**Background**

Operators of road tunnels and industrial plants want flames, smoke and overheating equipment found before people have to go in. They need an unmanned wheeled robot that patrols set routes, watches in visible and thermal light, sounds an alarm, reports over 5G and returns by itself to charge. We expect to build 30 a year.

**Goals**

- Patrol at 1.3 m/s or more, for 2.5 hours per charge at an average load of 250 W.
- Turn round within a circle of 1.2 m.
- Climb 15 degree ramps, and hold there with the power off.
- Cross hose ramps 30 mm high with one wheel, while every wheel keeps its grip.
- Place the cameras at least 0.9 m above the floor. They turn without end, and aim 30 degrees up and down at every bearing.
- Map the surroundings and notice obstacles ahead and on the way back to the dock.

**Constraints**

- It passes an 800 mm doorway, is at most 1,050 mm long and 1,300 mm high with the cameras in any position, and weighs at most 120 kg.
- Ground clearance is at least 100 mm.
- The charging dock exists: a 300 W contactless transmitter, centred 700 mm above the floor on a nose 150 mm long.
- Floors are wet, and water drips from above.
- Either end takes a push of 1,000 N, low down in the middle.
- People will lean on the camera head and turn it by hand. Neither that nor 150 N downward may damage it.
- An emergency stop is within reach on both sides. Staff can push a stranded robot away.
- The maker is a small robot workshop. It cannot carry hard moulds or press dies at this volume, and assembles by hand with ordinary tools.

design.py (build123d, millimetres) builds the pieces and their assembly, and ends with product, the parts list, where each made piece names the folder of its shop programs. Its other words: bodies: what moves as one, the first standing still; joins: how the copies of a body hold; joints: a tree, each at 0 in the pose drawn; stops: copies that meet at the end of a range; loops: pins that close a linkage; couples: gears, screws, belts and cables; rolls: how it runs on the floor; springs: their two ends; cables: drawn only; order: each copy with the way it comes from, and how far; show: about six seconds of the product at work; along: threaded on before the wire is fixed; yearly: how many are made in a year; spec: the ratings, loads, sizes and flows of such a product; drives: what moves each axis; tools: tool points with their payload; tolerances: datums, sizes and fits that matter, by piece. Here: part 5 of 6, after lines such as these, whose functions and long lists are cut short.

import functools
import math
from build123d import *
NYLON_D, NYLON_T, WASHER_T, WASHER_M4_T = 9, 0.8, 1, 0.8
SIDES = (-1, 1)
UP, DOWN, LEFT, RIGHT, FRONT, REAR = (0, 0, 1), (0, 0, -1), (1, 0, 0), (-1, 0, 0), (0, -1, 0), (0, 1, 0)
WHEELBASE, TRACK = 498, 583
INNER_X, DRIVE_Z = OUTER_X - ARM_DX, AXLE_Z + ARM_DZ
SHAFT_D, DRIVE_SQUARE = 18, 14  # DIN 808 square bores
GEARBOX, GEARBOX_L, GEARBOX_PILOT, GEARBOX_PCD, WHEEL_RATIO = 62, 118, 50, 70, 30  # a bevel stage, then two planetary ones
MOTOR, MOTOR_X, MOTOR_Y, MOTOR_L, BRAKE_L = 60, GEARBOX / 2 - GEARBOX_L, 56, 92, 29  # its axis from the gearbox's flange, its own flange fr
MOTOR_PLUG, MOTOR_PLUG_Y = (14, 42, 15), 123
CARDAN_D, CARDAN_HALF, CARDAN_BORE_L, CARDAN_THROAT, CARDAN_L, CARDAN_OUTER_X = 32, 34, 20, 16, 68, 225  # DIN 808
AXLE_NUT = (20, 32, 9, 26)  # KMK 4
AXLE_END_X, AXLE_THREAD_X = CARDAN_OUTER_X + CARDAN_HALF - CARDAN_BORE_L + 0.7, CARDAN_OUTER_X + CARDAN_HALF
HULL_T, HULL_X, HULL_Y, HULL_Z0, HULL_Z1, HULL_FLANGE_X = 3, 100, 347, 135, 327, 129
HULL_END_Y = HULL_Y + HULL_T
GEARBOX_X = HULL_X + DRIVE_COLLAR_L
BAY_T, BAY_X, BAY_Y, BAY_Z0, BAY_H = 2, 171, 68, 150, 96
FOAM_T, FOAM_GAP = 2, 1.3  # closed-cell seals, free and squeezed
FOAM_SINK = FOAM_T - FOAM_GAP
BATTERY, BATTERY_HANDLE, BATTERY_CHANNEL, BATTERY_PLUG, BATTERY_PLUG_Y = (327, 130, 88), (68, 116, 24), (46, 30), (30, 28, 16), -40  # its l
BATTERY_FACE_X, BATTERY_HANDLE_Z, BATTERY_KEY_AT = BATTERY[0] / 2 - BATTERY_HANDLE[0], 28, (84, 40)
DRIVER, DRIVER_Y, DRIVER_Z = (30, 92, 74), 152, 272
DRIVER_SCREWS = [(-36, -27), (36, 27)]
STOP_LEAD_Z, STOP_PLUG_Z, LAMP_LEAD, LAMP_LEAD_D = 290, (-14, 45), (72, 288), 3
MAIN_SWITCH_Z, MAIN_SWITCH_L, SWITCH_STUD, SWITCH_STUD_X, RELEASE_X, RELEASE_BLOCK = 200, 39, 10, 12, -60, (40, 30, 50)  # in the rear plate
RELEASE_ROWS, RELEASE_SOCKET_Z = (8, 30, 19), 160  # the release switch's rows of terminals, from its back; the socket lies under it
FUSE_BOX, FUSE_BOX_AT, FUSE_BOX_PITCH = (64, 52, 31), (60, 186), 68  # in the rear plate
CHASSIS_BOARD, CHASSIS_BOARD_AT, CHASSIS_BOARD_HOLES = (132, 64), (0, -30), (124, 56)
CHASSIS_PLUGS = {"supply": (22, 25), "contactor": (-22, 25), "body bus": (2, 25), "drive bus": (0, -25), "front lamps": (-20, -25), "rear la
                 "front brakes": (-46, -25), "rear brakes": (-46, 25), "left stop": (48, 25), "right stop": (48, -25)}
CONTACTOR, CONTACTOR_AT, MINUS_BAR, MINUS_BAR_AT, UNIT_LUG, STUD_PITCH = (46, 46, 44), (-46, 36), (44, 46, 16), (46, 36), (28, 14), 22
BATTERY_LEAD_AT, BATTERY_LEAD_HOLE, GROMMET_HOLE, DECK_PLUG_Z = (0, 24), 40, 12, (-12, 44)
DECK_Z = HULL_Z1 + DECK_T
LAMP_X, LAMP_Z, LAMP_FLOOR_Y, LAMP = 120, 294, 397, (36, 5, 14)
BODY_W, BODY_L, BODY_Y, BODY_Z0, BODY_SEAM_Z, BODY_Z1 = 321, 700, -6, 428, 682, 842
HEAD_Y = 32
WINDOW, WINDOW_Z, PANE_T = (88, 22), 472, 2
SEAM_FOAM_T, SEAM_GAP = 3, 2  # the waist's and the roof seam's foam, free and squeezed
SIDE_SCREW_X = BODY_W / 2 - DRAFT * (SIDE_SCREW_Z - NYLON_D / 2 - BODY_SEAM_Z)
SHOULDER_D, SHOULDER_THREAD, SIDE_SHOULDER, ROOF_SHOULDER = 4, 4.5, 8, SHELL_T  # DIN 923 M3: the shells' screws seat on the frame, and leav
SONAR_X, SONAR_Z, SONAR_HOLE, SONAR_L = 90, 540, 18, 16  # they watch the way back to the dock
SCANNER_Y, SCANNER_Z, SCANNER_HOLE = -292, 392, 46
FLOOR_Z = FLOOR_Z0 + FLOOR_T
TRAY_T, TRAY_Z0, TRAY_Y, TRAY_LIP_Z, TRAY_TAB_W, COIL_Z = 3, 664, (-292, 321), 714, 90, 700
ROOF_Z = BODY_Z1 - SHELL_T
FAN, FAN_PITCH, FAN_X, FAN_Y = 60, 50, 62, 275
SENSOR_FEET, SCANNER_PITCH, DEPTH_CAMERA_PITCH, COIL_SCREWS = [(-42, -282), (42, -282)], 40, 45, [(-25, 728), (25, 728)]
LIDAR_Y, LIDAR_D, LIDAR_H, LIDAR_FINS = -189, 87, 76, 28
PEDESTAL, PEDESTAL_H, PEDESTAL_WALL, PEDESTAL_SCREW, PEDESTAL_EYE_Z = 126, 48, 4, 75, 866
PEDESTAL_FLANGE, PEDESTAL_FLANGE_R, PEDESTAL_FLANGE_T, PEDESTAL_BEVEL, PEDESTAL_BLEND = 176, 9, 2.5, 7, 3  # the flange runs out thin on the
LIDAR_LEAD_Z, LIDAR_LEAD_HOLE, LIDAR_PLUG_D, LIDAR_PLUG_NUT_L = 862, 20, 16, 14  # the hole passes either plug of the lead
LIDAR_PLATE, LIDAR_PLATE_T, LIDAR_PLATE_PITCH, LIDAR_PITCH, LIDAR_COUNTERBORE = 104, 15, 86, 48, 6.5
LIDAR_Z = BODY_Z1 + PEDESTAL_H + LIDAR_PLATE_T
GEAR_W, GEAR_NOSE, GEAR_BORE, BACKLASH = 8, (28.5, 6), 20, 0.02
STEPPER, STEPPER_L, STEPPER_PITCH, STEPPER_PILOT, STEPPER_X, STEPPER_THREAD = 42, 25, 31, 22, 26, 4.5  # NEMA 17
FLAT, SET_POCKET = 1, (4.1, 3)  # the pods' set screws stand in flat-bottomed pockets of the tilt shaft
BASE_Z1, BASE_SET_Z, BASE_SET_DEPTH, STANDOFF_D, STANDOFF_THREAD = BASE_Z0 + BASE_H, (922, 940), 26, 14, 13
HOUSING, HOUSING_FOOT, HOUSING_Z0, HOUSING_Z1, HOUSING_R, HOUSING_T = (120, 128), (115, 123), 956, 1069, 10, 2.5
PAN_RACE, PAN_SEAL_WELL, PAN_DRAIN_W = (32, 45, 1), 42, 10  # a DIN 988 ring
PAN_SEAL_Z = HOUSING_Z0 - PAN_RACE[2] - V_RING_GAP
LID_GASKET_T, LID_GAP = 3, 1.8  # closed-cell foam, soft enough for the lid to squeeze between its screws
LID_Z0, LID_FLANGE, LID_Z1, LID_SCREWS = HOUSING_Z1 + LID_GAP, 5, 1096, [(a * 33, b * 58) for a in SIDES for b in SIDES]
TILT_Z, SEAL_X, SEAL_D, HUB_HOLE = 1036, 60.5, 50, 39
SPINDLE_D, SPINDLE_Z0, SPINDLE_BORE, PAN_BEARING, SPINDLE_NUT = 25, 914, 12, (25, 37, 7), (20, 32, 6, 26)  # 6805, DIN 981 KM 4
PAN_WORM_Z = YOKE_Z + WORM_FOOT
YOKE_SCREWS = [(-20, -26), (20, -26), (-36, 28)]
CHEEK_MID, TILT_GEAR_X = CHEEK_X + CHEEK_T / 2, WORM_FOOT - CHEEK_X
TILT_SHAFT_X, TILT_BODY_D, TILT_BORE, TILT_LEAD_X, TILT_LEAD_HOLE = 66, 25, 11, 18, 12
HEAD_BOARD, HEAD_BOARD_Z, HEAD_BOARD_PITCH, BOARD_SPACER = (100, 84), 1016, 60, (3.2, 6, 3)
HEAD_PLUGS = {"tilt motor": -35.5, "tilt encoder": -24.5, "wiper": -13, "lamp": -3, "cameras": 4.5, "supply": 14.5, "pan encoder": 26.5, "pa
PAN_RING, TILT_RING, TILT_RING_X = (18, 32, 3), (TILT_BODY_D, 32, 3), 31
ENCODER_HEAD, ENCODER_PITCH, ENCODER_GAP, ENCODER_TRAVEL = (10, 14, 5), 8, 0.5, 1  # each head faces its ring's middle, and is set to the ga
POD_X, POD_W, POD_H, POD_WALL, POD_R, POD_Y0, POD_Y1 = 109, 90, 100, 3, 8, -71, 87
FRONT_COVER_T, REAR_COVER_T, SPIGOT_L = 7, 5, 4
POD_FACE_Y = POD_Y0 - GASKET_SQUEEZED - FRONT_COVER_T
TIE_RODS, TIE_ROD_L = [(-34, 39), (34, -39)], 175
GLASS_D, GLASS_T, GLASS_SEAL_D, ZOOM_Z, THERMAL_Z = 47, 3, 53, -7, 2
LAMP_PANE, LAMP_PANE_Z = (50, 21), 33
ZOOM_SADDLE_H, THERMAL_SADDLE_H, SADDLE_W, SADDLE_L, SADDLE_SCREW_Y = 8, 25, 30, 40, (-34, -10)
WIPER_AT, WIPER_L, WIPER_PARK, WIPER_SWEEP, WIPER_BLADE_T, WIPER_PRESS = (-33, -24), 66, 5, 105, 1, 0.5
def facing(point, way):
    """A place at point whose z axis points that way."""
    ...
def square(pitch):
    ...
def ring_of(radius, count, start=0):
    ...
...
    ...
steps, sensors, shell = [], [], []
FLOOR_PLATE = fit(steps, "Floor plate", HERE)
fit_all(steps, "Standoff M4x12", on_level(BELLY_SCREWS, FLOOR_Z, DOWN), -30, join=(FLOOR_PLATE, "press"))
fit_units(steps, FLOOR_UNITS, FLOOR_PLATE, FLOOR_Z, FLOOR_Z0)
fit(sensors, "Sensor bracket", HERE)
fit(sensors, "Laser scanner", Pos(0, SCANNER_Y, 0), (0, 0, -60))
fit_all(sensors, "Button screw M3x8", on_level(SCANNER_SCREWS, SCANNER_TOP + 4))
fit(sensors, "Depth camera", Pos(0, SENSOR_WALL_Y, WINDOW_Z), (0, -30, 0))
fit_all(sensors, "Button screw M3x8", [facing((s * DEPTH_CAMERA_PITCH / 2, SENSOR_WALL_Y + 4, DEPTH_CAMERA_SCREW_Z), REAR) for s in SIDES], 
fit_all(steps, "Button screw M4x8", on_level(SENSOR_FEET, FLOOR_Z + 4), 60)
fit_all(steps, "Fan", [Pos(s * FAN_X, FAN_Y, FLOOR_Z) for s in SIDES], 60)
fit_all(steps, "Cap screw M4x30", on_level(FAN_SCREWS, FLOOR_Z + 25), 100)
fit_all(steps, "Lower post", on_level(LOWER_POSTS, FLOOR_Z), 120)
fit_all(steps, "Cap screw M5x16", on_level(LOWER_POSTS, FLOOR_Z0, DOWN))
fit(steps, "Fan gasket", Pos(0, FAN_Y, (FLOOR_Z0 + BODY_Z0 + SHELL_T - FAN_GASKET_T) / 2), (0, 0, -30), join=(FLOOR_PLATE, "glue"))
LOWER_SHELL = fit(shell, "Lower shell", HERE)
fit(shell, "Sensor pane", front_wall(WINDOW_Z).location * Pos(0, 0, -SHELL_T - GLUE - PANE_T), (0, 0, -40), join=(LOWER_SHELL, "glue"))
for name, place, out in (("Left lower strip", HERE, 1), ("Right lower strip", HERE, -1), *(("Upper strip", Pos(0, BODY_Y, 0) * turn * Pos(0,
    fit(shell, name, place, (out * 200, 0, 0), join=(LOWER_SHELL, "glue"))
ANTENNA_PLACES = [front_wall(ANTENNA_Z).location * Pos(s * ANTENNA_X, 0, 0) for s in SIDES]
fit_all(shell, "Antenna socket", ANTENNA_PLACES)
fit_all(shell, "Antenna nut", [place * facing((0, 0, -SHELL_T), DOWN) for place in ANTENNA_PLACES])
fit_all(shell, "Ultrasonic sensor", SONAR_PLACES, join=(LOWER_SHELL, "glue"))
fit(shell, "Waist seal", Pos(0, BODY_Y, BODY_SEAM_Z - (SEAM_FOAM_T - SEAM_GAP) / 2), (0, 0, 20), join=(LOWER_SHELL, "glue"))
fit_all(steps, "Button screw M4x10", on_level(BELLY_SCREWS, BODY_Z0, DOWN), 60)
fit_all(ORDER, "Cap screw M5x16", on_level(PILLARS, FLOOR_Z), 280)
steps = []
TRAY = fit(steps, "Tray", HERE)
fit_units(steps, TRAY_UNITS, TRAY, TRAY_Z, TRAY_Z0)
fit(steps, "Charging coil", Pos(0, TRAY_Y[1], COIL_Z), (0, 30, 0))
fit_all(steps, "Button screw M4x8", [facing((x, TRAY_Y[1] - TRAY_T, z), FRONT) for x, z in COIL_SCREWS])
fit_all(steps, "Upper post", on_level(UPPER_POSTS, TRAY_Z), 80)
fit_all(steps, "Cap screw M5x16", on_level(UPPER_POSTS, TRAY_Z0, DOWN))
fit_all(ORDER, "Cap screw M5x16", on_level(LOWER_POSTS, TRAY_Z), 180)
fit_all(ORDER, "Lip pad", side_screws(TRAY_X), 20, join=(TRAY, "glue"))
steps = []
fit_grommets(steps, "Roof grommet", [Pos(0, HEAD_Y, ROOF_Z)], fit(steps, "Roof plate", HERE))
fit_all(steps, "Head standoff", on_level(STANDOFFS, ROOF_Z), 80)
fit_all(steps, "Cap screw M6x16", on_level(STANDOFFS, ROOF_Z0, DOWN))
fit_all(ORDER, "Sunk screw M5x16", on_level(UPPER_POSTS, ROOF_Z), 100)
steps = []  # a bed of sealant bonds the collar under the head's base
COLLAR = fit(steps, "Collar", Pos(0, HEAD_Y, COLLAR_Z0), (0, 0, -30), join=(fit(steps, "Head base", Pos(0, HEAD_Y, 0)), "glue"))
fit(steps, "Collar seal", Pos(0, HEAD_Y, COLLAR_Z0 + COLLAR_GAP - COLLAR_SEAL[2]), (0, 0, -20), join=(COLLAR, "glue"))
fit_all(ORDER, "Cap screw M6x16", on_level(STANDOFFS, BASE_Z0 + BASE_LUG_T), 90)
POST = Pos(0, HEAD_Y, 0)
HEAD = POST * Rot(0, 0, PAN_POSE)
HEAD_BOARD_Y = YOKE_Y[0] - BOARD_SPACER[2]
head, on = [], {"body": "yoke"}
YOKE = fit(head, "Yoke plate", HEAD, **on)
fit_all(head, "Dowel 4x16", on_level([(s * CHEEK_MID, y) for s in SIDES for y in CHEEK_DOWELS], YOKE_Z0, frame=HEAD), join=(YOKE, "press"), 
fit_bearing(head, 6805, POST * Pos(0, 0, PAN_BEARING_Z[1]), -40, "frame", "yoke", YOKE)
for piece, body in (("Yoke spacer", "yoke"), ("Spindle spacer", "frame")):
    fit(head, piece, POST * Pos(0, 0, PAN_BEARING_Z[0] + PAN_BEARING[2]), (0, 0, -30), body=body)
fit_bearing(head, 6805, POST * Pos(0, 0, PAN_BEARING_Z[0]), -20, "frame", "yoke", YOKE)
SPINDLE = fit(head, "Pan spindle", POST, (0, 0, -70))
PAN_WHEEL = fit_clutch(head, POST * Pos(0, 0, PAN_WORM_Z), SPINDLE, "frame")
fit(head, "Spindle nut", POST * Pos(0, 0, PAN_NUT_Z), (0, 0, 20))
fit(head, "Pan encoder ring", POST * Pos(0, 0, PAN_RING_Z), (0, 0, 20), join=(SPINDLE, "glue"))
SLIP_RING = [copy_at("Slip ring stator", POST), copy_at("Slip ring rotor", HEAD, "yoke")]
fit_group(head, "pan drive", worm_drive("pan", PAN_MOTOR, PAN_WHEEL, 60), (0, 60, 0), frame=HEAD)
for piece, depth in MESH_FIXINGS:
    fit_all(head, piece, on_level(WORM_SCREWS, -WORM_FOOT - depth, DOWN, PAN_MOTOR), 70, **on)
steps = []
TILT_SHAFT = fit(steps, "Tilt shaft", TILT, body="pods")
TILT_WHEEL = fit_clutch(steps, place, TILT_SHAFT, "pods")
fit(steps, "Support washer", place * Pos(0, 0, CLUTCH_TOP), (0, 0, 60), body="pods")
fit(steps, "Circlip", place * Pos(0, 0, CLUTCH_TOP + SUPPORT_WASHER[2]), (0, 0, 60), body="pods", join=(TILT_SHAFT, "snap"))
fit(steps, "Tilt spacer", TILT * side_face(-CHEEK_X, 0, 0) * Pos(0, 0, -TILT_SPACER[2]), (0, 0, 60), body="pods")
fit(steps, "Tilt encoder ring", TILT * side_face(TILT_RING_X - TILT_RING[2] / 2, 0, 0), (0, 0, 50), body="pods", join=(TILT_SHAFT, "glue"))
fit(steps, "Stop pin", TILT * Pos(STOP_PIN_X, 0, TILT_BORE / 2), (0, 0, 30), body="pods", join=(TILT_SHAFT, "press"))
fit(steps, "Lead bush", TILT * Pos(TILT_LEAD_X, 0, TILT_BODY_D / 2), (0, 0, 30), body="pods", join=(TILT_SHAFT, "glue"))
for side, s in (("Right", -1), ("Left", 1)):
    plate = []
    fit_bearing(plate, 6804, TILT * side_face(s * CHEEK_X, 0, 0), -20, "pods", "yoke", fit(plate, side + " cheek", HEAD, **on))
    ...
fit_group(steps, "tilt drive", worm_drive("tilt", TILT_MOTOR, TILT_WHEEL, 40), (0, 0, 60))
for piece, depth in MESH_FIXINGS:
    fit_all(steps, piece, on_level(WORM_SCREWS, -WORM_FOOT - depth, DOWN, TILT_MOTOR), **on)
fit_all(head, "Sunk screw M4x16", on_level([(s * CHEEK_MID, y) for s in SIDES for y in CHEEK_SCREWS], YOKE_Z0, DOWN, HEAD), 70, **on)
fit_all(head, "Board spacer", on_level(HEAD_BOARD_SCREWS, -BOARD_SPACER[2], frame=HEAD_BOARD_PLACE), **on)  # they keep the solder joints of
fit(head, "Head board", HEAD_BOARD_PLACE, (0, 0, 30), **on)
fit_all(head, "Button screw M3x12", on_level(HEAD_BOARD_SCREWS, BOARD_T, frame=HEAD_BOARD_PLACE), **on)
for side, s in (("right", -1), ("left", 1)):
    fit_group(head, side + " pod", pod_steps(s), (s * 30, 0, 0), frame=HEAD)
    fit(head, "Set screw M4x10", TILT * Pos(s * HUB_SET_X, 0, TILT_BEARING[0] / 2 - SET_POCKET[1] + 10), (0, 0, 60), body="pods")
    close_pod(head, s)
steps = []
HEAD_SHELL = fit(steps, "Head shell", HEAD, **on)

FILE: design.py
fit_all(steps, "Insert M3x6", on_level(LID_SCREWS, HOUSING_Z1, frame=HEAD), join=(HEAD_SHELL, "press"), **on)  # melted in
fit(steps, "Seal race", HEAD * Pos(0, 0, HOUSING_Z0 - PAN_RACE[2]), (0, 0, -20), join=(HEAD_SHELL, "glue"), **on)
fit_group(head, "head shell", steps, (0, 0, -170))
fit_all(head, "Sunk screw M3x10", on_level(YOKE_SCREWS, HOUSING_Z0, DOWN, HEAD), 60, **on)
fit(head, "Lid gasket", HEAD * Pos(0, 0, (HOUSING_Z1 + LID_Z0 - LID_GASKET_T) / 2), (0, 0, 40), **on)
fit(head, "Head lid", HEAD, (0, 0, 70), **on)
fit_all(head, "Cap screw M3x12", on_level(LID_SCREWS, LID_Z0 + LID_FLANGE, frame=HEAD), **on)
fit(head, "Pan seal", POST * Pos(0, 0, PAN_SEAL_Z), (0, 0, -50))
fit_group(ORDER, "head", head, (0, 0, 80))
fit_all(ORDER, "Set screw M6x16", [POST * facing((0, SPINDLE_D / 2 - FLAT + 16, z), REAR) for z in BASE_SET_Z], 90)

# The upper shells close once the head and the lidar's leads are plugged in on the tray. Each is carried in 2 above its place,
# clear of the waist's foam, and is then set down and inward, so that no seal is wiped

steps = []
RIGHT_SHELL = fit(steps, "Right shell", HERE)
for stretch in ("Front", "Middle", "Rear"):
    fit(steps, stretch + " lap", HERE, (30, 0, 0), join=(RIGHT_SHELL, "glue"))
fit_group(ORDER, "right shell", steps, (-SEAM_GAP, 0, SEAM_GAP), (-200, 0, 0))
steps = []
LEFT_SHELL = fit(steps, "Left shell", HERE)
for stretch in ("Front", "Middle", "Rear"):
    fit(steps, stretch + " seam seal", HERE, (-20, 0, 0), join=(LEFT_SHELL, "glue"))
fit_group(ORDER, "left shell", steps, (SEAM_GAP, 0, SEAM_GAP), (200, 0, 0))
fit_all(ORDER, "Roof screw", on_level(ROOF_SCREWS, BODY_Z1), 90)
fit_all(ORDER, "Sealing washer", side_screws(SIDE_SCREW_X))
fit_all(ORDER, "Side screw", side_screws(SIDE_SCREW_X + NYLON_T), 90)

# The pedestal comes down last, with the lidar on it

steps, mount, LIDAR = [], [], Pos(0, LIDAR_Y, LIDAR_Z)
LIDAR_PLUG, FLAME_SENSOR = LIDAR * facing((0, 56, 16), REAR), facing((0, LIDAR_Y - PEDESTAL / 2, PEDESTAL_EYE_Z), FRONT)
PEDESTAL_COPY = fit(mount, "Pedestal", Pos(0, LIDAR_Y, ROOF_Z))
fit_all(mount, "Insert M5x10", on_level(LIDAR_PLATE_SCREWS, LIDAR_Z - LIDAR_PLATE_T), join=(PEDESTAL_COPY, "press"))  # melted in
fit(mount, "Flame sensor", FLAME_SENSOR, (0, 0, -20), join=(PEDESTAL_COPY, "glue"))
fit_grommets(mount, "Pedestal grommet", [facing((0, LIDAR_Y + PEDESTAL / 2, LIDAR_LEAD_Z), REAR)], PEDESTAL_COPY)  # it is opened round the lead, and drawn shut
fit(mount, "Pedestal seal", Pos(0, LIDAR_Y, BODY_Z1 - FOAM_SINK), (0, 0, -20), join=(PEDESTAL_COPY, "glue"))
fit(steps, "Lidar plate", LIDAR * Pos(0, 0, -LIDAR_PLATE_T))
unit = [copy_at("Lidar base", LIDAR), copy_at("Lidar rotor", LIDAR, "lidar rotor"), copy_at("Lidar window", LIDAR), copy_at("Lidar cap", LIDAR), copy_at("Lidar plug nut", LIDAR_PLUG), copy_at("Lidar plug", LIDAR_PLUG)]
put(steps, unit, (0, 0, 30))
fit_all(steps, "Cap screw M3x12", on_level(square(LIDAR_PITCH), 8 - LIDAR_PLATE_T, DOWN, LIDAR))
fit_group(mount, "lidar", steps, (0, 0, 40))
for piece, z in (("Washer M5", LIDAR_Z), ("Button screw M5x25", LIDAR_Z + WASHER_T)):
    fit_all(mount, piece, on_level(LIDAR_PLATE_SCREWS, z), 120)
fit_group(ORDER, "pedestal", mount, (0, 0, 20), (0, -200, 0))
fit_all(ORDER, "Button screw M5x12", on_level(PEDESTAL_SCREWS, BODY_Z1 + FOAM_GAP + PEDESTAL_FLANGE_T), 90)
joint("lidar", "frame", "lidar rotor", LIDAR * Pos(0, 0, 40))
DRIVES.append({"joint": "lidar", "by": unit[:2], "rated": 0.01, "peak": 0.03, "speed": 3600})

# The plugs on the body's units

FUSE_WAYS = {"drive bar": (-27, 0), "precharge": (-27, 1), "front right": (-18, 0), "rear right": (-18, 1), "front left": (-10, 0), "rear left": (-10, 1),
             "switched bar": (2, 1), "body": (2, 0), "chassis board": (10, 1), "battery bar": (27, 1), "charger": (19, 0), "release": (27, 0)}  # along the main fuse box, and the row
UNIT_SOCKETS = {"Computer": [(x, 84) for x in (-60, -40, -20, 0, 20, 40, 60)], "Body fuses": [(x, y) for y in (-36, -18, 0, 18, 36) for x in (-16, 16)], "Inertial unit": [(0, 0)], "Sounder": [(0, -10)],
                "USB hub": [(x, y) for y in (-12, 12) for x in (10, -10)],
                "Antenna": [(0, -36)], "Router": [*((x, y) for x in (-40, 40) for y in (-36, 36)), (0, 36)], "Network switch": [(x, y) for x in (-24, 0, 24) for y in (-36, 36)], "Lidar interface": [(0, -32), (-18, 32), (18, 32)],
                "Charger": [(-30, 42), (30, 42)], "Head socket": [(x, y) for y in (-8, 8) for x in (-20, 0, 20)], "Stop relay": [(x, 0) for x in (-18, 0, 18)],
                **{f"Converter {volts} V": [(0, -36), (0, 36)] for volts in (19, 12, 24)}}


# A supply lead that runs alone has both cores; plugs, lugs and the ties to posts and plates are left out

CABLES, PLUS, MINUS, SIGNAL, NETWORK = [], "red rubber", "black rubber", "grey rubber", "blue rubber"


def lead(d, finish, *way, frame=HERE):
    """A cable through corners that are rounded to 3.3 diameters; a name among them is the body that carries the next ones."""
    body, corners = "frame", []
    for item in way:
        if isinstance(item, str):
            body = item
        else:
            corners.append((body, Vector(point(frame, item))))
    runs = [(b - a).normalized() for (_, a), (_, b) in zip(corners, corners[1:])]
    through = [(*corners[0], runs[0])]
    for (body, at), before, after in zip(corners[1:], runs, runs[1:]):
        back = 3.3 * d * math.tan(math.radians(before.get_angle(after)) / 2)
        through += [(body, at - before * back, before), (body, at + after * back, after)] if back > 0.1 else [(body, at, after)]
    through.append((*corners[-1], runs[-1]))
    CABLES.append({"d": d, "finish": finish, "through": [[body, [round(v, 2) for v in at], [round(v, 4) for v in run]] for body, at, run in through]})


def rise(at, z):
    """From a plug straight up to that height."""
    return [at, (at[0], at[1], z)]


def drop(z, at):
    return rise(at, z)[::-1]


def arch(d, finish, start, z, end):
    lead(d, finish, *rise(start, z), *drop(z, end))


def stud(unit_at, a, b, height):
    return unit_at[0] + a * STUD_PITCH / 2, unit_at[1] + b * STUD_PITCH / 2, UNIT_Z + height + 4


def chassis_plug(name, dx=0):
    (x, y), (u, v) = CHASSIS_BOARD_AT, CHASSIS_PLUGS[name]
    return x + u + dx, y + v, BOARD_Z + BOARD_T + 7


def socket(name, k, dx=0):
    place, (x, y) = PLACES[name][0], UNIT_SOCKETS[name][k]
    height = {**FLOOR_UNITS, **TRAY_UNITS}[name][1][2]
    return tuple(point(place, (x + dx, y, height + SOCKET_H)))


def fuse_way(name):
    """A terminal on top of the fuse box, inside the hull."""
    dx, row = FUSE_WAYS[name]
    return FUSE_BOX_AT[0] + dx, HULL_Y - 21 + 13 * row, FUSE_BOX_AT[1] + FUSE_BOX[1] / 2


def release_way(k):
    """A terminal on top of the release switch."""
    return RELEASE_X - 15 + 10 * (k % 4), HULL_Y - RELEASE_BLOCK[2] + RELEASE_ROWS[k // 4], MAIN_SWITCH_Z + RELEASE_BLOCK[1] / 2


def from_battery(s, x):
    """From the pack's plug, round into its channel, and along that to the grommet."""
    z, bow, y = BAY_Z0 + BAY_T + BATTERY[2] - BATTERY_CHANNEL[1] + 10 + 4 * s, BATTERY[0] / 2 - 8, BATTERY_LEAD_AT[1] + 7 * s
    return [(BATTERY_FACE_X + BATTERY_PLUG[0], BATTERY_PLUG_Y + 7 * s, z), (bow, BATTERY_PLUG_Y + 7 * s, z), (bow, y, z), (x, y, z), (x, y, 308)]


TRUNK, BRANCH, PHASE = 8, 5, 4  # silicone wire of 16, 6 and 4 mm2
CONTACTOR_OUT, CONTACTOR_IN = ((CONTACTOR_AT[0] + s * STUD_PITCH / 2, CONTACTOR_AT[1] + CONTACTOR[1] / 2 + 4, UNIT_Z + CONTACTOR[2] / 2) for s in SIDES)
TRUNK_Z = CONTACTOR_IN[2]
minus_stud = lambda a, b: stud(MINUS_BAR_AT, a, b, MINUS_BAR[2])
switch_stud = lambda s, y: (s * SWITCH_STUD_X, HULL_END_Y - MAIN_SWITCH_L - y, MAIN_SWITCH_Z + SWITCH_STUD / 2)  # the right one is the battery's
lead(TRUNK, PLUS, *from_battery(-1, -6), *drop(308, switch_stud(-1, 9)))
lead(TRUNK, PLUS, *rise(switch_stud(1, 9), TRUNK_Z + 9), (SWITCH_STUD_X, 250, TRUNK_Z + 9), (CONTACTOR_IN[0], 160, TRUNK_Z), CONTACTOR_IN)
lead(TRUNK, PLUS, CONTACTOR_OUT, (CONTACTOR_OUT[0], 215, TRUNK_Z), *drop(TRUNK_Z - 12, fuse_way("drive bar")))
lead(TRUNK, MINUS, *from_battery(1, 2), *drop(308, minus_stud(1, 1)))
lead(BRANCH, PLUS, *rise(switch_stud(1, 2.5), 240), (45, 312, 240), *drop(240, fuse_way("switched bar")))
lead(BRANCH, PLUS, *rise(switch_stud(-1, 2.5), 250), (70, 314, 250), *drop(250, fuse_way("battery bar")))
for (corner, (a, b)), lane in zip(CORNERS.items(), (26, 38, 32, 44)):
    x, y, high, low = a * (INNER_WALL_X - DRIVER[0]), b * DRIVER_Y, DRIVER_Z + 20, DRIVER_Z - 20
    lead(BRANCH, PLUS, *rise(fuse_way(corner), high + 4), (lane, 240, high + 4), (lane, y - b * 32, high + 4), (x, y - b * 32, high + 4))
    lead(BRANCH, MINUS, *rise(minus_stud(-1, b), high - 2), (a * 16, y - b * 16, high - 2), (x, y - b * 16, high - 2))
    for d, finish, along in ((PHASE, MINUS, 38), (PHASE, MINUS, 31), (PHASE, MINUS, 24), (4, SIGNAL, 12)):  # three phases and the encoder
        lead(d, finish, (x, y - b * along, low), *drop(low, (a * (GEARBOX_X + MOTOR_X + 20), y - b * along, DRIVE_Z + (MOTOR + MOTOR_PLUG[2]) / 2)))
    coil = (a * (GEARBOX_X + MOTOR_X - 14), b * (WHEELBASE / 2 - MOTOR_Y - MOTOR_L - BRAKE_L / 2), DRIVE_Z + MOTOR / 2)
    if b > 0:
        lead(3, PLUS, *rise(coil, 230), (coil[0], 200, 230), *drop(230, release_way(2 + (a > 0))))
    else:
        lead(3, PLUS, *rise(coil, 316), (-76 + 2 * a, -70 - 4 * a, 316), (-76 + 2 * a, 270, 316), *drop(316, release_way(a > 0)))
for k, name in enumerate(("front brakes", "rear brakes")):
    lead(3, PLUS, *rise(chassis_plug(name), 316), (-70 + 4 * k, 30, 316), (-70 + 4 * k, 270, 316), *drop(316, release_way(4 + k)))
lead(2, PLUS, *rise(fuse_way("release"), 286), *drop(286, release_way(6)))
lead(2, MINUS, *rise(minus_stud(1, 1), 280), (57, 200, 280), (-30, 292, 246), *drop(246, release_way(7)))
for finish, k, dx, dz in ((PLUS, 6, 25, 1.5), (MINUS, 7, 29, -1.5)):  # from the release socket, up beside the switch
    x, z = RELEASE_X + dx, RELEASE_SOCKET_Z + dz
    lead(2, finish, (RELEASE_X, HULL_END_Y + STOP_PLUG_Z[0], z), (RELEASE_X, 318, z), (x, 318, z), (x, 318, 226), *drop(226, release_way(k)))
BUS_X, BUS_Y, BUS_Z = INNER_WALL_X - DRIVER[0], DRIVER_Y + 24, DRIVER_Z + 18
lead(4, SIGNAL, *rise(chassis_plug("drive bus"), 280), (-40, -BUS_Y, 280), (-40, -BUS_Y, BUS_Z - 40), (-BUS_X, -BUS_Y, BUS_Z - 40))
lead(4, SIGNAL, (-BUS_X, -BUS_Y, BUS_Z), (BUS_X, -BUS_Y, BUS_Z))
lead(4, SIGNAL, (BUS_X, -BUS_Y, BUS_Z - 40), (52, -BUS_Y, BUS_Z - 40), (52, -BUS_Y, 322), (52, BUS_Y, 322), (52, BUS_Y, BUS_Z - 40), (BUS_X, BUS_Y, BUS_Z - 40))
lead(4, SIGNAL, (BUS_X, BUS_Y, BUS_Z), (-BUS_X, BUS_Y, BUS_Z))
lead(2, PLUS, *rise(fuse_way("chassis board"), 315), (62, 230, 315), (62, 70, 315), *drop(315, chassis_plug("supply", -1.25)))
arch(2, MINUS, minus_stud(1, -1), 285, chassis_plug("supply", 1.25))
for finish, s in zip((PLUS, MINUS), SIDES):
    arch(2, finish, chassis_plug("contactor", 1.25 * (s - 1)), 308, stud(CONTACTOR_AT, s, -1, CONTACTOR[2]))
lead(2, PLUS, *rise(chassis_plug("contactor", 2.5), 315), (-24, 280, 315), *drop(315, fuse_way("precharge")))
for name, s, place in zip(("left stop", "right stop"), (1, -1), STOP_PLACES):  # four cores; the button's own lead is unplugged outside the hull before the deck is lifted
    inside, outside = ((s * (HULL_X + z), 0, STOP_LEAD_Z) for z in STOP_PLUG_Z)
    lead(5, MINUS, *rise(chassis_plug(name), STOP_LEAD_Z), (s * 76, 0, STOP_LEAD_Z), inside)
    lead(5, MINUS, outside, (s * 156, 0, STOP_LEAD_Z), tuple(point(place, (0, -10, -22))))
# The first stop channel runs through the release switch on its way to the left button, so the robot can't drive while the key holds its brakes open
INTERLOCK_Z, INTERLOCK_PIN = 319, (HULL_X + STOP_PLUG_Z[0], 4, STOP_LEAD_Z)
lead(2, PLUS, *rise(chassis_plug("left stop", -3.75), 275), (52, -5, INTERLOCK_Z), (-46, 270, INTERLOCK_Z), *drop(INTERLOCK_Z, release_way(10)))
lead(2, PLUS, *rise(release_way(11), INTERLOCK_Z), (-36, 270, INTERLOCK_Z), *drop(INTERLOCK_Z, (76, *INTERLOCK_PIN[1:])), INTERLOCK_PIN)
for name, b in (("front lamps", -1), ("rear lamps", 1)):
    for a in SIDES:
        x, z = a * LAMP_LEAD[0], LAMP_LEAD[1]
        lead(LAMP_LEAD_D, MINUS, *rise(chassis_plug(name, a * 1.25), 311), (a * 58, b * 100, 311), (a * 58, b * 230, 311), (x, b * 310, z), (x, b * 366, z), (a * LAMP_X, b * 366, LAMP_Z), (a * LAMP_X, b * (LAMP_FLOOR_Y - 8), LAMP_Z))


def through_tray(d, finish, start, low, at, high, end):
    """From a plug on the floor plate, through the tray's opening, to one on the tray."""
    lead(d, finish, *rise(start, low), (*at, low), (*at, high), *drop(high, end))


def fuse(k, dx=0):
    """The even ways lie on the 24 V bar, the odd ones on the 12 V bar; each has a terminal on the minus bar beside it."""
    return socket("Body fuses", k, dx)


UNDER_DECK, OVER_DECK = (DECK_Z + z for z in DECK_PLUG_Z)
LOOP_Z, LOOP_Y, LOOP_PITCH = 303, -150, 4.4


def service_loop(k):
    """The deck plug's leads lie in a loop over the front motors; its 300 of slack let the deck stand 250 high while they are connected."""
    out, back, y = (1.5 - k) * LOOP_PITCH, 34 + k * LOOP_PITCH, LOOP_Y - k * LOOP_PITCH
    return [*rise((out, 0, UNDER_DECK), LOOP_Z), (out, y, LOOP_Z), (back, y, LOOP_Z), (back, -70, LOOP_Z)]


lead(4, SIGNAL, *service_loop(0), (30, -40, 280), *drop(280, chassis_plug("body bus")))
lead(PHASE, MINUS, *service_loop(1), *drop(LOOP_Z, minus_stud(0, 0)))
for k, name in ((2, "body"), (3, "charger")):
    lead(PHASE, PLUS, *service_loop(k), (service_loop(k)[-1][0] + 22, 20, LOOP_Z), (service_loop(k)[-1][0] + 14, 90, LOOP_Z), (service_loop(k)[-1][0] + 14, 230, LOOP_Z), *drop(LOOP_Z, fuse_way(name)))
arch(PHASE, PLUS, (4, 3, OVER_DECK), 736, fuse(0, -3))
arch(PHASE, MINUS, (4, -3, OVER_DECK), 742, fuse(0, 3))
lead(PHASE, PLUS, *rise((0, 7, OVER_DECK), 752), (20, 22, 752), (20, 180, 752), *drop(752, socket("Charger", 1, -3)))
arch(3, SIGNAL, (-4, -3, OVER_DECK), 545, socket("Computer", 0))
arch(3, SIGNAL, (-4, 3, OVER_DECK), 724, socket("Stop relay", 1))
for s, place in zip(SIDES, SONAR_PLACES):
    back = tuple(point(place, (0, 0, -SONAR_L)))
    lead(3, SIGNAL, back, (s * 70, 200, back[2] + 26), *drop(back[2] + 26, socket("USB hub", 2 + (s < 0))))
for k, volts in enumerate((19, 12, 24)):
    through_tray(4, PLUS, socket(f"Converter {volts} V", 1), 560 + 8 * k, (52, 20 + 18 * k), 730, fuse(2 + 2 * k))
arch(4, PLUS, socket("Converter 19 V", 0), 552, socket("Computer", 1))
through_tray(4, PLUS, socket("Converter 12 V", 0), 590, (44, 44), 748, fuse(5))
through_tray(3, PLUS, socket("Sounder", 0, -3), 600, (44, 28), 748, fuse(3, -4))
arch(2, SIGNAL, socket("Computer", 2, -3), 560, socket("Sounder", 0, 3))
for s in SIDES:
    through_tray(2, PLUS, (s * (FAN_X - 14), FAN_Y - FAN / 2 + 2, FLOOR_Z + 25), 610, (44, 9 + 2 * s), 752, fuse(1, 2 * s - 3))
lead(3, SIGNAL, *rise(socket("Inertial unit", 0), 500), (0, -22, 500), *drop(500, socket("USB hub", 0)))
arch(4, SIGNAL, socket("USB hub", 1), 572, socket("Computer", 6))
lead(4, SIGNAL, (38, SENSOR_WALL_Y, WINDOW_Z), (38, -290, WINDOW_Z), (38, -290, 548), *drop(548, socket("Computer", 5)))
lead(4, NETWORK, (8, SCANNER_Y + 25, SCANNER_TOP - 9), (8, -250, SCANNER_TOP - 9), (8, -250, 554), *drop(554, socket("Computer", 4)))
lead(3, PLUS, (-8, SCANNER_Y + 25, SCANNER_TOP - 9), (-8, -250, SCANNER_TOP - 9), (-8, -250, 620), (36, 60, 620), (36, 60, 748), *drop(748, fuse(7, -3)))
through_tray(5, NETWORK, socket("Computer", 3), 600, (-20, 0), 730, socket("Network switch", 5))
through_tray(4, PLUS, socket("Converter 24 V", 0), 630, (30, -10), 724, socket("Lidar interface", 2))
arch(4, PLUS, fuse(7, 3), 758, socket("Network switch", 1))
arch(4, PLUS, fuse(3, 3), 766, socket("Router", 1))
arch(PHASE, MINUS, fuse(8, 3), 744, socket("Charger", 1, 3))
arch(5, NETWORK, socket("Router", 3), 744, socket("Network switch", 4))
arch(5, NETWORK, socket("Lidar interface", 1), 736, socket("Network switch", 2))
arch(3, MINUS, socket("Router", 4), 750, socket("Antenna", 0))
lead(5, MINUS, *rise(socket("Charger", 0), 762), (-10, 288, 762), (-10, 306, 744), (-10, TRAY_Y[1], 744))
for k, place in zip((0, 2), ANTENNA_PLACES):
    inner, behind = (tuple(point(place, (0, 0, z))) for z in (-10, -28))
    lead(2, MINUS, *rise(socket("Router", k), 735), (behind[0], behind[1], 735), behind, inner)
PLUG_END = point(LIDAR_PLUG, (0, 0, 40))
LIDAR_LOOP = [(-84, PLUG_END[2]), (-70, 906), (-72, 885), (-88, 868), (-108, LIDAR_LEAD_Z), (-168, LIDAR_LEAD_Z), (-168, 805)]
# Under the roof plate, the lidar's and the flame sensor's leads have the slack to stand the pedestal aside
lead(5, MINUS, tuple(PLUG_END), *((0, y, z) for y, z in LIDAR_LOOP), (-60, -168, 805), (-60, -117, 805), *drop(805, socket("Lidar interface", 0)))
FLAME_LEADS = {s: [tuple(point(FLAME_SENSOR, (2.5 * s, 0, -24))), (2.5 * s, -204, PEDESTAL_EYE_Z), (2.5 * s, -204, 790), (2.5 * s, 3 * s - 270, 790), (52 + 8 * s, 3 * s - 270, 790)] for s in SIDES}
lead(3, SIGNAL, *FLAME_LEADS[-1], (15, -10, 790), (15, -10, 575), *drop(575, socket("Computer", 2, 3)))
lead(3, PLUS, *FLAME_LEADS[1], *drop(790, fuse(1, 4)))
arch(7, MINUS, (0, HEAD_Y, SLIP_RING_Z), 790, socket("Head socket", 2))  # the slip ring's loom; its keyed plug, 11 across, passes the spindle's bore
for k, port, z in ((0, 0, 780), (1, 3, 772)):
    arch(4, NETWORK, socket("Head socket", k), z, socket("Network switch", port))
through_tray(3, SIGNAL, socket("Computer", 0, 4), 585, (-40, 70), 716, socket("Head socket", 3))
arch(3.5, PLUS, fuse(9, 3), 776, socket("Head socket", 4))
arch(3.5, PLUS, fuse(9, -3), 730, socket("Stop relay", 2))
arch(3.5, PLUS, socket("Stop relay", 0), 722, socket("Head socket", 5))


def head_plug(name, dx=0):
    return HEAD_PLUGS[name] + dx, HEAD_BOARD_Y - BOARD_T - 2.5, HEAD_BOARD_Z + HEAD_BOARD[1] / 2


def from_slip_ring(d, x, y, end):
    """A bundle of the rotor's wires leaves its end, bends forward under the tilt shaft, and rises behind the board."""
    z = ROTOR_TOP + 3.3 * d + 0.1
    return [(x, y, ROTOR_TOP), (x, y, z), (*end, z)]


lead(3, PLUS, "yoke", *from_slip_ring(3, -1.2, 0, (-7, -33)), (-7, -33, 1070), *drop(1070, head_plug("supply")), frame=HEAD)
lead(3, SIGNAL, "yoke", *rise((STEPPER_X + 8, 34, PAN_WORM_Z + STEPPER / 2 + 4), 1076), *drop(1076, head_plug("pan motor")), frame=HEAD)
lead(3, SIGNAL, "yoke", (TILT_GEAR_X + STEPPER / 2 + 4, STEPPER_X + 8, 1070), (30, STEPPER_X + 8, 1070), (30, -32, 1082), (-10, -36, 1082), *drop(1082, head_plug("tilt motor")), frame=HEAD)
PAN_READER_LEAD = tuple(point(READERS["pan"], (ENCODER_HEAD[0] / 2, 0, ENCODER_HEAD[2] / 2)))
lead(2, SIGNAL, "yoke", PAN_READER_LEAD, *rise((0, -34, PAN_READER_LEAD[2]), 1066), *drop(1066, head_plug("pan encoder")), frame=HEAD)
lead(2, SIGNAL, "yoke", *rise((TILT_RING_X, READER_Y - 2, TILT_Z + ENCODER_HEAD[1] / 2), 1075), (-10, -36, 1075), *drop(1075, head_plug("tilt encoder")), frame=HEAD)

def into_pod(s, y, z):
    """Down into the tilt shaft and along its bore to a pod, with a keyed 1.25 mm plug that passes the bush; the free length above the shaft takes up the tilt."""
    x = TILT_LEAD_X - s * 2 + z / 2
    return [(x, y, 1082), "pods", (x, y, TILT_Z + 16), (x, y, TILT_Z + z), (s * 75, y, TILT_Z + z)]


def to_camera(s, x, z):
    back, lens_z = (THERMAL_BACK_Y, THERMAL_Z) if s > 0 else (ZOOM_BACK_Y, ZOOM_Z)
    return [(s * 75, back + 28, TILT_Z + z), (s * POD_X + x, back + 28, TILT_Z + lens_z), (s * POD_X + x, back + 6, TILT_Z + lens_z)]


for s in SIDES:
    lead(2.5, NETWORK, "yoke", *from_slip_ring(2.5, 1.2, 0.3 + s, (14 + 4 * s, -30)), (14 + 4 * s, -30, 1082), *into_pod(s, 1.5, -2), *to_camera(s, 5, -2), frame=HEAD)
    lead(2, PLUS, "yoke", *rise(head_plug("cameras", s), 1082), *into_pod(s, 2, 1.5), *to_camera(s, -5, 1.5), frame=HEAD)
BEHIND_COVER = POD_FACE_Y + FRONT_COVER_T + SPIGOT_L
lead(1.6, PLUS, "yoke", *rise(head_plug("lamp"), 1082), (14, -30, 1082), *into_pod(-1, -2, 1.5), (-75, -30, TILT_Z + LAMP_PANE_Z), (-POD_X, -45, TILT_Z + LAMP_PANE_Z), (-POD_X, POD_FACE_Y + GLASS_T + 10, TILT_Z + LAMP_PANE_Z), frame=HEAD)
lead(2, SIGNAL, "yoke", *rise(head_plug("wiper"), 1082), (16, -32, 1082), *into_pod(-1, -1.5, -2), (-75, 68, TILT_Z - 12), (WIPER_AT[0] - POD_X, 68, TILT_Z + WIPER_AT[1]), (WIPER_AT[0] - POD_X, BEHIND_COVER + 36, TILT_Z + WIPER_AT[1]), frame=HEAD)


# Materials and bought parts

STEEL, ALLOY_STEEL, STAINLESS, STAINLESS_SHEET = "mild steel S235", "alloy steel 42CrMo4", "stainless steel 303", "stainless steel 304"
AL, AL_SHEET, PA12, ABS, EPDM = "aluminium 6061-T6", "aluminium 5052-H32", "PA12", "ABS", "rubber EPDM"
WHITE, IVORY, BLACK, RED, STRIP_GREY = "#f1f1f0 paint", "#ece8d6 paint", "#141416 paint", "#c01830 paint", "#7c8c96 plastic"
ANODISED, ZINC, DARK_STEEL, RUBBER, BLACK_PLASTIC = "aluminium", "zinc steel", "blackened steel", "black rubber", "black plastic"
WHEEL = "wheel: pneumatic lug tyre 13 x 5.00-6 on a steel rim"
GEARMOTOR = "brushless servo gearmotor 24 V 400 W with 2500-line encoder, spring-applied brake 0.6 N m 24 V 5 W on its tail, and 30:1 right-angle bevel-planetary gearbox with lip seal, 36 N m at its output"
CARDAN = "double cardan shaft 32 mm, 100 N m peak, square 14 mm bores, zinc-nickel plated, with lip-sealed needle cups that are greased for life"
DAMPER = "coil-over shock absorber 125 mm, 35 N/mm"
LIDAR_UNIT = "spinning 3D lidar with its motor and encoder, 24 V 18 W"
STEPPER_UNIT = "stepper motor NEMA 17 x 25, 0.18 N m 1 A"
SLIP_RING_UNIT = "capsule slip ring 12.5 mm without flange, 18 ways 2 A, for power, CAN and Ethernet"
IR_LAMP = "infrared LED lamp 12 V 3 W"
WIPER_UNIT = "geared DC motor 12 mm, 12 V 0.2 A, with absolute encoder on its output"


def made(name, material, finish, **more):
    return name, {"folder": name.lower().replace(" ", "_"), "material": material, "finish": finish, **more}


def bought(name, title, finish=None, grams=None, **more):
    return name, {"bought": title, **({"finish": finish, "grams": grams} if finish else {}), **more}


def thread(male, d, pitch, start, end):
    return {"male": male, "d": d, "pitch": pitch, "from": list(start), "to": list(end)}


TIE_ROD_THREADS = [thread(False, 4, 0.7, (x, y, -FRONT_COVER_T - SPIGOT_L), (x, y, -4)) for x, y in TIE_RODS]
STANDARDS = {"Cap screw": "ISO4762", "Button screw": "ISO7380", "Sunk screw": "ISO10642", "Set screw": "ISO4026", "Stud": "STUD", "Standoff": "STANDOFF", "Insert": "INSERT", "Dowel": "ISO2338"}
BRIGHT_HEADS = ("Button screw", "Sunk screw", "Cap screw M6x12")
PIECES = dict([
    made("Hull half", STEEL, BLACK),
    made("Front plate", STEEL, BLACK),
    made("Rear plate", STEEL, BLACK),
    made("Bay floor", STEEL, BLACK),
    made("Bay roof", STEEL, BLACK),
    made("Door frame", STEEL, BLACK),
    made("Battery door", STEEL, BLACK),
    made("Suspension bracket", STEEL, BLACK),
    made("Damper ear", STEEL, BLACK),
    made("Bumper bar", STEEL, BLACK),
    made("Bumper horn", STEEL, BLACK),
    made("Bumper post", STEEL, BLACK),
    made("Bumper stay", STEEL, BLACK),
    made("Bumper foot", STEEL, BLACK),
    made("Stop ring", STEEL, BLACK),
    made("Battery pad", "foam", "black foam"),
    made("Door pad", "foam", "black foam"),
    made("Door gasket", "foam", "black foam"),
    made("Plate gasket", "foam", "black foam"),
    *[made(name + " seal", "foam", "grey foam") for name in ("Front seam", "Middle seam", "Rear seam", "Waist", "Pedestal", "Collar")],
    made("Chassis board", "FR4", "green plastic"),
    made("Head board", "FR4", "green plastic"),
    made("Deck", STEEL, WHITE),
    made("Wing", STEEL, RED),
    made("Fascia", PA12, BLACK),
    made("Hub cap", PA12, BLACK),
    made("Suspension arm", AL, BLACK),
    made("Upright", AL, BLACK),
    made("Bearing retainer", STAINLESS_SHEET, "stainless steel"),
    made("Worm retainer", STEEL, ZINC),
    made("Fan gasket", "foam", "black foam"),
    made("Axle", ALLOY_STEEL, ZINC, threads=[thread(True, 20, 1, (AXLE_THREAD_X, 0, 0), (AXLE_RELIEF[1], 0, 0))]),
    made("Axle spacer", AL, ANODISED),
    made("Upright spacer", AL, ANODISED),
    made("Spindle spacer", AL, ANODISED),
    made("Yoke spacer", AL, ANODISED),
    made("Rail", "aluminium 6063-T6", ANODISED),
    made("Lower post", "aluminium 6063-T6", ANODISED),
    made("Upper post", "aluminium 6063-T6", ANODISED),
    made("Pillar", AL, ANODISED),
    made("Head standoff", AL, ANODISED),
    made("Lidar plate", AL, ANODISED),
    made("Base pan", AL_SHEET, "aluminium"),
    made("Floor plate", AL_SHEET, "aluminium"),
    made("Tray", AL_SHEET, "aluminium"),
    made("Roof plate", AL_SHEET, "aluminium"),
    made("Rotor arm", AL_SHEET, "aluminium"),
    made("Skirt", AL_SHEET, WHITE),
    made("Left sunshield", AL_SHEET, WHITE),
    made("Right sunshield", AL_SHEET, WHITE),
    made("Plinth half", ABS, WHITE),
    made("Lower shell", ABS, WHITE),
    made("Left shell", ABS, WHITE),
    made("Right shell", ABS, WHITE),
    made("Neck", PA12, WHITE),
    made("Pedestal", PA12, WHITE),
    made("Head shell", PA12, WHITE),
    made("Head lid", PA12, WHITE),
    made("Collar", PA12, IVORY),
    made("Sensor bracket", PA12, "grey plastic"),
    made("Wiper arm", AL, ANODISED),
    made("Upper strip", ABS, STRIP_GREY, flexible=True),
    made("Left lower strip", ABS, STRIP_GREY, flexible=True),
    made("Right lower strip", ABS, STRIP_GREY, flexible=True),
    made("Sensor pane", "PC", "clear"),
    bought("Lamp pane", "toughened glass window 50 x 21 x 3", "clear", 7, material="glass"),
    made("Head base", AL, WHITE),
    made("Rear cover", AL, WHITE),
    made("Thermal cover", AL, WHITE, threads=TIE_ROD_THREADS),
    made("Zoom cover", AL, WHITE, threads=TIE_ROD_THREADS),
    made("Left pod tube", "aluminium 6063-T6", WHITE),
    made("Right pod tube", "aluminium 6063-T6", WHITE),
    made("Yoke plate", AL, ANODISED),
    made("Left cheek", AL, ANODISED),
    made("Right cheek", AL, ANODISED),
    made("Worm bracket", AL, ANODISED),
    made("Seal plate", AL, ANODISED),
    made("Pod hub", AL, ANODISED),
    made("Zoom saddle", AL, ANODISED),
    made("Thermal saddle", AL, ANODISED),
    made("Pan spindle", STAINLESS, "stainless steel", threads=[thread(True, GEAR_BORE, 1, (0, 0, PAN_RING_Z), (0, 0, SPINDLE_THREAD_Z))]),
    made("Tilt shaft", STAINLESS, "stainless steel"),
    made("Worm", ALLOY_STEEL, "steel"),
    made("Worm wheel", "phosphor bronze", "bronze"),
    made("Pod gasket", EPDM, RUBBER),
    made("Lid gasket", "foam", "black foam"),
    made("Window seal", EPDM, RUBBER),
    made("Wiper blade", EPDM, RUBBER),
    made("Hull rim", STEEL, BLACK),
    made("Drive collar", STEEL, BLACK),
    made("Drive plate", STEEL, BLACK),
    made("Deck gasket", "foam", "black foam"),
    made("Skirt strip", AL_SHEET, WHITE),
    *[made(name + " lap", PA12, "white plastic") for name in ("Front", "Middle", "Rear")],
    made("Lip pad", "foam", "black foam"),
    made("Clutch plate", STAINLESS_SHEET, "stainless steel"),
    made("Tilt spacer", AL, ANODISED),
    made("Pod panel", AL_SHEET, WHITE),
    made("Pod pad", AL_SHEET, WHITE),
    bought("Tyre", WHEEL, RUBBER, 2100, material="rubber NR"),
    bought("Rim", WHEEL, BLACK, 900, material=STEEL),
    bought("Wheel gearbox", GEARMOTOR, ANODISED, 1700, threads=[thread(False, 5, 0.8, (0, y, z), (-12, y, z)) for y, z in ring_of(GEARBOX_PCD / 2, 4, 45)]),
    bought("Wheel motor", GEARMOTOR, BLACK, 1300),
    bought("Wheel brake", GEARMOTOR, BLACK, 300),
    bought("Gearbox output", GEARMOTOR, "steel", 90),
    bought("Cardan hub", CARDAN, DARK_STEEL, 95, threads=[thread(False, 5, 0.8, (CARDAN_BORE_L / 2 - CARDAN_HALF, 0, CARDAN_D / 2), (CARDAN_BORE_L / 2 - CARDAN_HALF, 0, DRIVE_SQUARE / 2))]),
    bought("Cardan cross", CARDAN, "steel", 20),
    bought("Cardan shaft", CARDAN, DARK_STEEL, 210),
    bought("Damper body", DAMPER, ANODISED, 110),
    bought("Damper rod", DAMPER, "chrome", 60),
    bought("Damper spring", DAMPER, "chrome", 105, material="spring steel"),
    bought("Servo driver", "brushless servo driver 24 V 20 A, 60 A peak for 3 s, CAN, safe torque off", BLACK, 280, threads=[thread(False, 4, 0.7, (0, y, z), (-8, y, z)) for y, z in DRIVER_SCREWS]),
    bought("Battery", "lithium-ion battery 24 V 30 Ah, 100 A, 250 A for 10 s, with BMS, thermistor, 125 A terminal fuse, handle and keyed 150 A plug", "blue plastic", 5800),
    bought("Contactor", "DC contactor 24 V 200 A, breaks 500 A, coil 4 W", BLACK_PLASTIC, 260),
    bought("Minus bar", "five-stud terminal bar 250 A", BLACK_PLASTIC, 90),
    bought("Main fuses", "sealed panel fuse box 32 V with lid and three bars: one of 150 A with four 30 A fuses and a 3 A, one with a 15 A and a 5 A, one with a 15 A and a 3 A", BLACK_PLASTIC, 210),
    bought("Deck plug", "sealed bulkhead socket M22 with keyed plug, three 25 A and five signal pins", BLACK_PLASTIC, 45, threads=[thread(True, 22, 1, (0, 0, 0), (0, 0, DECK_PLUG_Z[0]))]),
    bought("Main switch", "rotary battery switch 32 V 200 A, 500 A peak, for a 22 mm hole", BLACK_PLASTIC, 160, threads=[thread(True, 22, 1, (0, 0, 8), (0, 0, -HULL_T))]),
    bought("Release switch", "sealed key switch 22 mm, four changeover contacts 24 V 3 A", BLACK_PLASTIC, 90, threads=[thread(True, 22, 1, (0, 0, 10), (0, 0, -HULL_T))]),
    bought("Release socket", "sealed M12 bulkhead socket with captive cap, four poles 4 A, and a 3 A diode for the battery's lead", BLACK_PLASTIC, 20, threads=[thread(True, 12, 1, (0, 0, 0), (0, 0, STOP_PLUG_Z[0]))]),
    bought("Stop plug", "sealed M12 bulkhead socket with its plug, four poles 4 A", BLACK_PLASTIC, 30, threads=[thread(True, 12, 1, (0, 0, 0), (0, 0, STOP_PLUG_Z[0]))]),
    bought("Stop plug nut", "panel nut M12x1", "brass", 2, threads=[thread(False, 12, 1, (0, 0, 0), (0, 0, 3))]),
    bought("Stop button", "emergency stop button 22 mm, twist release, two NC contacts 24 V 3 A, sealed to IP67 with its cable", "#d01818 plastic", 40, threads=[thread(True, 22, 1, (0, 0, -4), (0, 0, -12))]),
    bought("Stop guard", "guard collar for a 22 mm stop button", "#e8c80a plastic", 14),
    bought("Panel nut", "panel nut M22x1", BLACK_PLASTIC, 3, threads=[thread(False, 22, 1, (0, 0, 0), (0, 0, 5))]),
    bought("Lamp", "sealed LED lamp 24 V 3 W", "#c9ced2 plastic", 8),
    bought("Tube plug", "ribbed plug for 18 x 1.5 tube", BLACK_PLASTIC, 2, material="LDPE"),
    bought("Small grommet", "sealing grommet for a 3 mm lead, 12 mm hole in 3 mm sheet", RUBBER, 1, material=EPDM),
    bought("Large grommet", "grommet for a 40 mm hole in 2 mm sheet", RUBBER, 4, material=EPDM),
    bought("Pedestal grommet", "slit sealing grommet for a 20 mm hole in a 4 mm wall and a 5 mm lead", RUBBER, 3, material=EPDM),
    bought("Roof grommet", "grommet for a 30 mm hole in 5 mm plate", RUBBER, 4, material=EPDM),
    bought("Rotor grommet", "grommet for a 9 mm hole in 1.5 mm sheet", RUBBER, 0.5, material=EPDM),
    bought("Pivot bush", "flanged plain bearing 8 x 10 x 10, sintered bronze", "bronze", 3),
    bought("Axle nut", "self-locking shaft nut KMK 4, M20x1", "steel", 30, threads=[thread(False, 20, 1, (0, 0, 0), (0, 0, AXLE_NUT[2]))]),
    bought("Spindle nut", "shaft nut DIN 981 KM 4, M20x1", "steel", 19, threads=[thread(False, 20, 1, (0, 0, 0), (0, 0, SPINDLE_NUT[2]))]),
    bought("Clutch spring", "disc spring DIN 2093 C 40, 40 x 20.4 x 1, 2.3 high when free, 1000 N at 1.35", DARK_STEEL, 7, material="spring steel"),
    bought("Clutch pin", "slotted spring pin ISO 8752 2x5", DARK_STEEL, 0.08, material="spring steel"),
    bought("Stop pin", "hardened dowel pin ISO 8734 6x18", DARK_STEEL, 4),
    bought("Support washer", "support washer DIN 988 S 20 x 28 x 2", "steel", 5),
    bought("Circlip", "circlip DIN 471 20 x 1.2", DARK_STEEL, 1.3, material="spring steel", flexible=True),
    *[bought(name, f"slotted shoulder screw DIN 923 M3x{length}, stainless", "stainless steel", 1.2, threads=[thread(True, 3, 0.5, (0, 0, -length), (0, 0, -length - SHOULDER_THREAD))])
      for name, length in (("Roof screw", ROOF_SHOULDER), ("Side screw", SIDE_SHOULDER))],
    bought("Shoulder screw 8x90", "shoulder screw ISO 7379 8x90, M6", DARK_STEEL, 42, threads=[thread(True, 6, 1, (0, 0, -90), (0, 0, -101))]),
    bought("Shoulder screw 8x80", "shoulder screw ISO 7379 8x80, M6", DARK_STEEL, 38, threads=[thread(True, 6, 1, (0, 0, -80), (0, 0, -91))]),
    bought("Shoulder screw 8x25", "shoulder screw ISO 7379 8x25, M6", DARK_STEEL, 17, threads=[thread(True, 6, 1, (0, 0, -25), (0, 0, -36))]),
    bought("T-nut", "T-slot nut M5 for slot 6", ZINC, 2, threads=[thread(False, 5, 0.8, (0, 0, -0.4), (0, 0, -5))]),
    bought("Computer", "fanless industrial computer with GPU, CAN and USB, 19 V 60 W", BLACK, 2400),
    bought("Converter 19 V", "DC-DC converter 18-36 V to 19 V 120 W", ANODISED, 260),
    bought("Converter 12 V", "DC-DC converter 18-36 V to 12 V 120 W", ANODISED, 260),
    bought("Converter 24 V", "DC-DC converter 18-36 V to 24 V 100 W", ANODISED, 260),
    bought("Body fuses", "ten-way blade fuse block 32 V with two supply bars and a minus bar", BLACK_PLASTIC, 130),
    bought("Inertial unit", "inertial unit, USB 5 V 0.5 W", "orange paint", 55),
    bought("USB hub", "industrial three-port USB 2.0 hub, bus powered, 5 V 0.3 W", BLACK, 70),
    bought("Sounder", "alarm sounder 12 V 3 W 105 dB", BLACK_PLASTIC, 90),
    bought("Antenna", "low-profile 5G antenna", BLACK_PLASTIC, 70),
    bought("Router", "industrial 5G router 12 V 12 W", "dark grey paint", 530),
    bought("Network switch", "five-port gigabit switch 12 V 4 W", "dark grey paint", 260),
    bought("Lidar interface", "lidar interface box 24 V", BLACK, 150),
    bought("Charger", "wireless charging receiver 29 V 300 W", ANODISED, 650),
    bought("Head socket", "interface module with a keyed 18-way socket, two RJ45 sockets and terminals", BLACK_PLASTIC, 50),
    bought("Stop relay", "relay module with forcibly guided contacts 6 A, coil 24 V 0.5 W with diode", BLACK_PLASTIC, 50),
    bought("Ultrasonic sensor", "sealed ultrasonic distance sensor, USB 5 V 0.1 W", "white plastic", 12),
    bought("Charging coil", "potted receiver coil 300 W", BLACK_PLASTIC, 330, threads=[thread(False, 4, 0.7, (x, 0, z - COIL_Z), (x, 8, z - COIL_Z)) for x, z in COIL_SCREWS]),
    bought("Fan", "fan 60 x 25, 12 V 2 W", BLACK_PLASTIC, 60),
    bought("Laser scanner", "2D laser scanner 270 degrees, 12 V 3.6 W, Ethernet", BLACK_PLASTIC, 130, threads=[thread(False, 3, 0.5, (x, y - SCANNER_Y, SCANNER_TOP), (x, y - SCANNER_Y, SCANNER_TOP - 6)) for x, y in SCANNER_SCREWS]),
    bought("Depth camera", "stereo depth camera, USB 5 V 3.5 W", "#b8a060 paint", 72, threads=[thread(False, 3, 0.5, (s * DEPTH_CAMERA_PITCH / 2, 0, DEPTH_CAMERA_SCREW_Z - WINDOW_Z), (s * DEPTH_CAMERA_PITCH / 2, -6, DEPTH_CAMERA_SCREW_Z - WINDOW_Z)) for s in SIDES]),
    bought("Antenna socket", "SMA bulkhead socket with pigtail", "brass", 4, threads=[thread(True, 6, 0.75, (0, 0, 0), (0, 0, -10))]),
    bought("Antenna nut", "nut of an SMA bulkhead socket", "brass", 0.4, threads=[thread(False, 6, 0.75, (0, 0, 0), (0, 0, 2))]),
    bought("Flame sensor", "UV flame sensor 12 V 0.2 W", "#b08a20 plastic", 10),
    bought("Lidar base", LIDAR_UNIT, ANODISED, 170, threads=[thread(False, 3, 0.5, (x, y, 0), (x, y, 7)) for x, y in square(LIDAR_PITCH)]),
    bought("Lidar window", LIDAR_UNIT, "#0c0e14 plastic", 25),
    bought("Lidar cap", LIDAR_UNIT, ANODISED, 110),
    bought("Lidar rotor", LIDAR_UNIT, BLACK_PLASTIC, 140),
    bought("Lidar plug", LIDAR_UNIT, BLACK_PLASTIC, 8),
    bought("Lidar plug nut", LIDAR_UNIT, "steel", 7),
    bought("Pan encoder ring", "magnet ring 18 x 32 x 3 in a steel carrier, for an absolute encoder", DARK_STEEL, 12),
    bought("Tilt encoder ring", "magnet ring 25 x 32 x 3 in a steel carrier, for an absolute encoder", DARK_STEEL, 7),
    bought("Encoder head", "off-axis absolute magnetic encoder, 14 bit, 3.3 V, PWM and index", BLACK_PLASTIC, 3, threads=[thread(False, 3, 0.5, (x, y, 0), (x, y, ENCODER_HEAD[2])) for x, y in READER_SCREWS]),
    bought("Stepper", STEPPER_UNIT, BLACK, 170, threads=[thread(False, 3, 0.5, (STEPPER_X, y, z), (STEPPER_X + STEPPER_THREAD, y, z)) for y, z in square(STEPPER_PITCH)]),
    bought("Stepper shaft", STEPPER_UNIT, "steel", 6),
    bought("Slip ring stator", SLIP_RING_UNIT, BLACK_PLASTIC, 8),
    bought("Slip ring rotor", SLIP_RING_UNIT, "brass", 4),
    bought("Pan seal", "V-ring seal V-28A", RUBBER, 2, material="rubber NBR"),
    bought("Hub seal", "V-ring seal V-25A", RUBBER, 2, material="rubber NBR"),
    bought("Tilt seal", "V-ring seal V-38A", RUBBER, 3, material="rubber NBR"),
    bought("Seal race", "stainless shim ring DIN 988 32 x 45 x 1", "stainless steel", 6),
    bought("Zoom camera", "30x zoom network camera block 4 MP, 12 V 5 W", BLACK, 290, threads=[thread(False, 4, 0.7, (0, y, POD_WALL - POD_H / 2 + ZOOM_SADDLE_H), (0, y, POD_WALL - POD_H / 2 + ZOOM_SADDLE_H + 9)) for y in SADDLE_SCREW_Y]),
    bought("Thermal camera", "radiometric thermal network camera 640 x 512, 12 V 3 W", BLACK, 190, threads=[thread(False, 4, 0.7, (0, y, POD_WALL - POD_H / 2 + THERMAL_SADDLE_H), (0, y, POD_WALL - POD_H / 2 + THERMAL_SADDLE_H + 9)) for y in SADDLE_SCREW_Y]),
    bought("Zoom window", "toughened glass window 47 x 3", "clear", 13, material="glass"),
    bought("Thermal window", "coated germanium window 47 x 3", "#101014 plastic", 28, material="glass"),
    bought("Infrared lamp", IR_LAMP, BLACK, 12),
    bought("Lamp lens", IR_LAMP, "#d8d8dc plastic", 1),
    bought("Wiper motor", WIPER_UNIT, "steel", 18),
    bought("Wiper shaft", WIPER_UNIT, "steel", 2),
    bought("Lead bush", "nylon cable bush for a 12 mm hole", BLACK_PLASTIC, 0.3, material="PA6"),
    bought("Shield spacer", "spacer sleeve 3.2 x 7 x 4", "white plastic", 0.2, material="PA6"),
    bought("Board spacer", "spacer sleeve 3.2 x 6 x 3", "white plastic", 0.1, material="PA6"),
    bought("Wiper seal", "ORING 3x1.5"),
    bought("Bearing 6004-2RS inner ring", "BEARING 6004"),
    bought("Bearing 6004-2RS outer ring", "BEARING 6004"),
    bought("Bearing 6805 inner ring", "BEARING 6805"),
    bought("Bearing 6805 outer ring", "BEARING 6805"),
    bought("Bearing 6804 inner ring", "BEARING 6804"),
    bought("Bearing 6804 outer ring", "BEARING 6804"),
    bought("Bearing 696 inner ring", "BEARING 696"),
    bought("Bearing 696 outer ring", "BEARING 696"),
    bought("Clinch nut M6", "CLINCH M6"),
    bought("Clinch nut M4", "CLINCH M4"),
    bought("Lock nut M3", "ISO10511 M3"),
    bought("Washer M4", "ISO7089 M4"),
    bought("Washer M5", "ISO7089 M5"),
    bought("Sealing washer", "NYLON M4"),
    bought("Worm washer", "washer 3.2 x 8 x 1", "steel", 0.3),
    bought("Retainer screw, thread lock", "ISO7380 M5x12"),
    bought("Worm screw, thread lock", "ISO7380 M3x8"),
    bought("Lock nut M6", "ISO7040 M6"),
    bought("Lock nut M4", "ISO10511 M4"),
    bought("Wheel bolt, thread lock", "ISO4017 M8x12"),
    bought("Tapping screw", "TAPPING 4.2x16"),
    bought("Tie rod", "ROD M4x175"),

    *[(name, {"bought": f"{STANDARDS[kind]} {size}", **({"finish": ZINC} if name.startswith(BRIGHT_HEADS) else {})}) for name in PLACES for kind, _, size in [name.rpartition(" ")] if kind in STANDARDS],
])
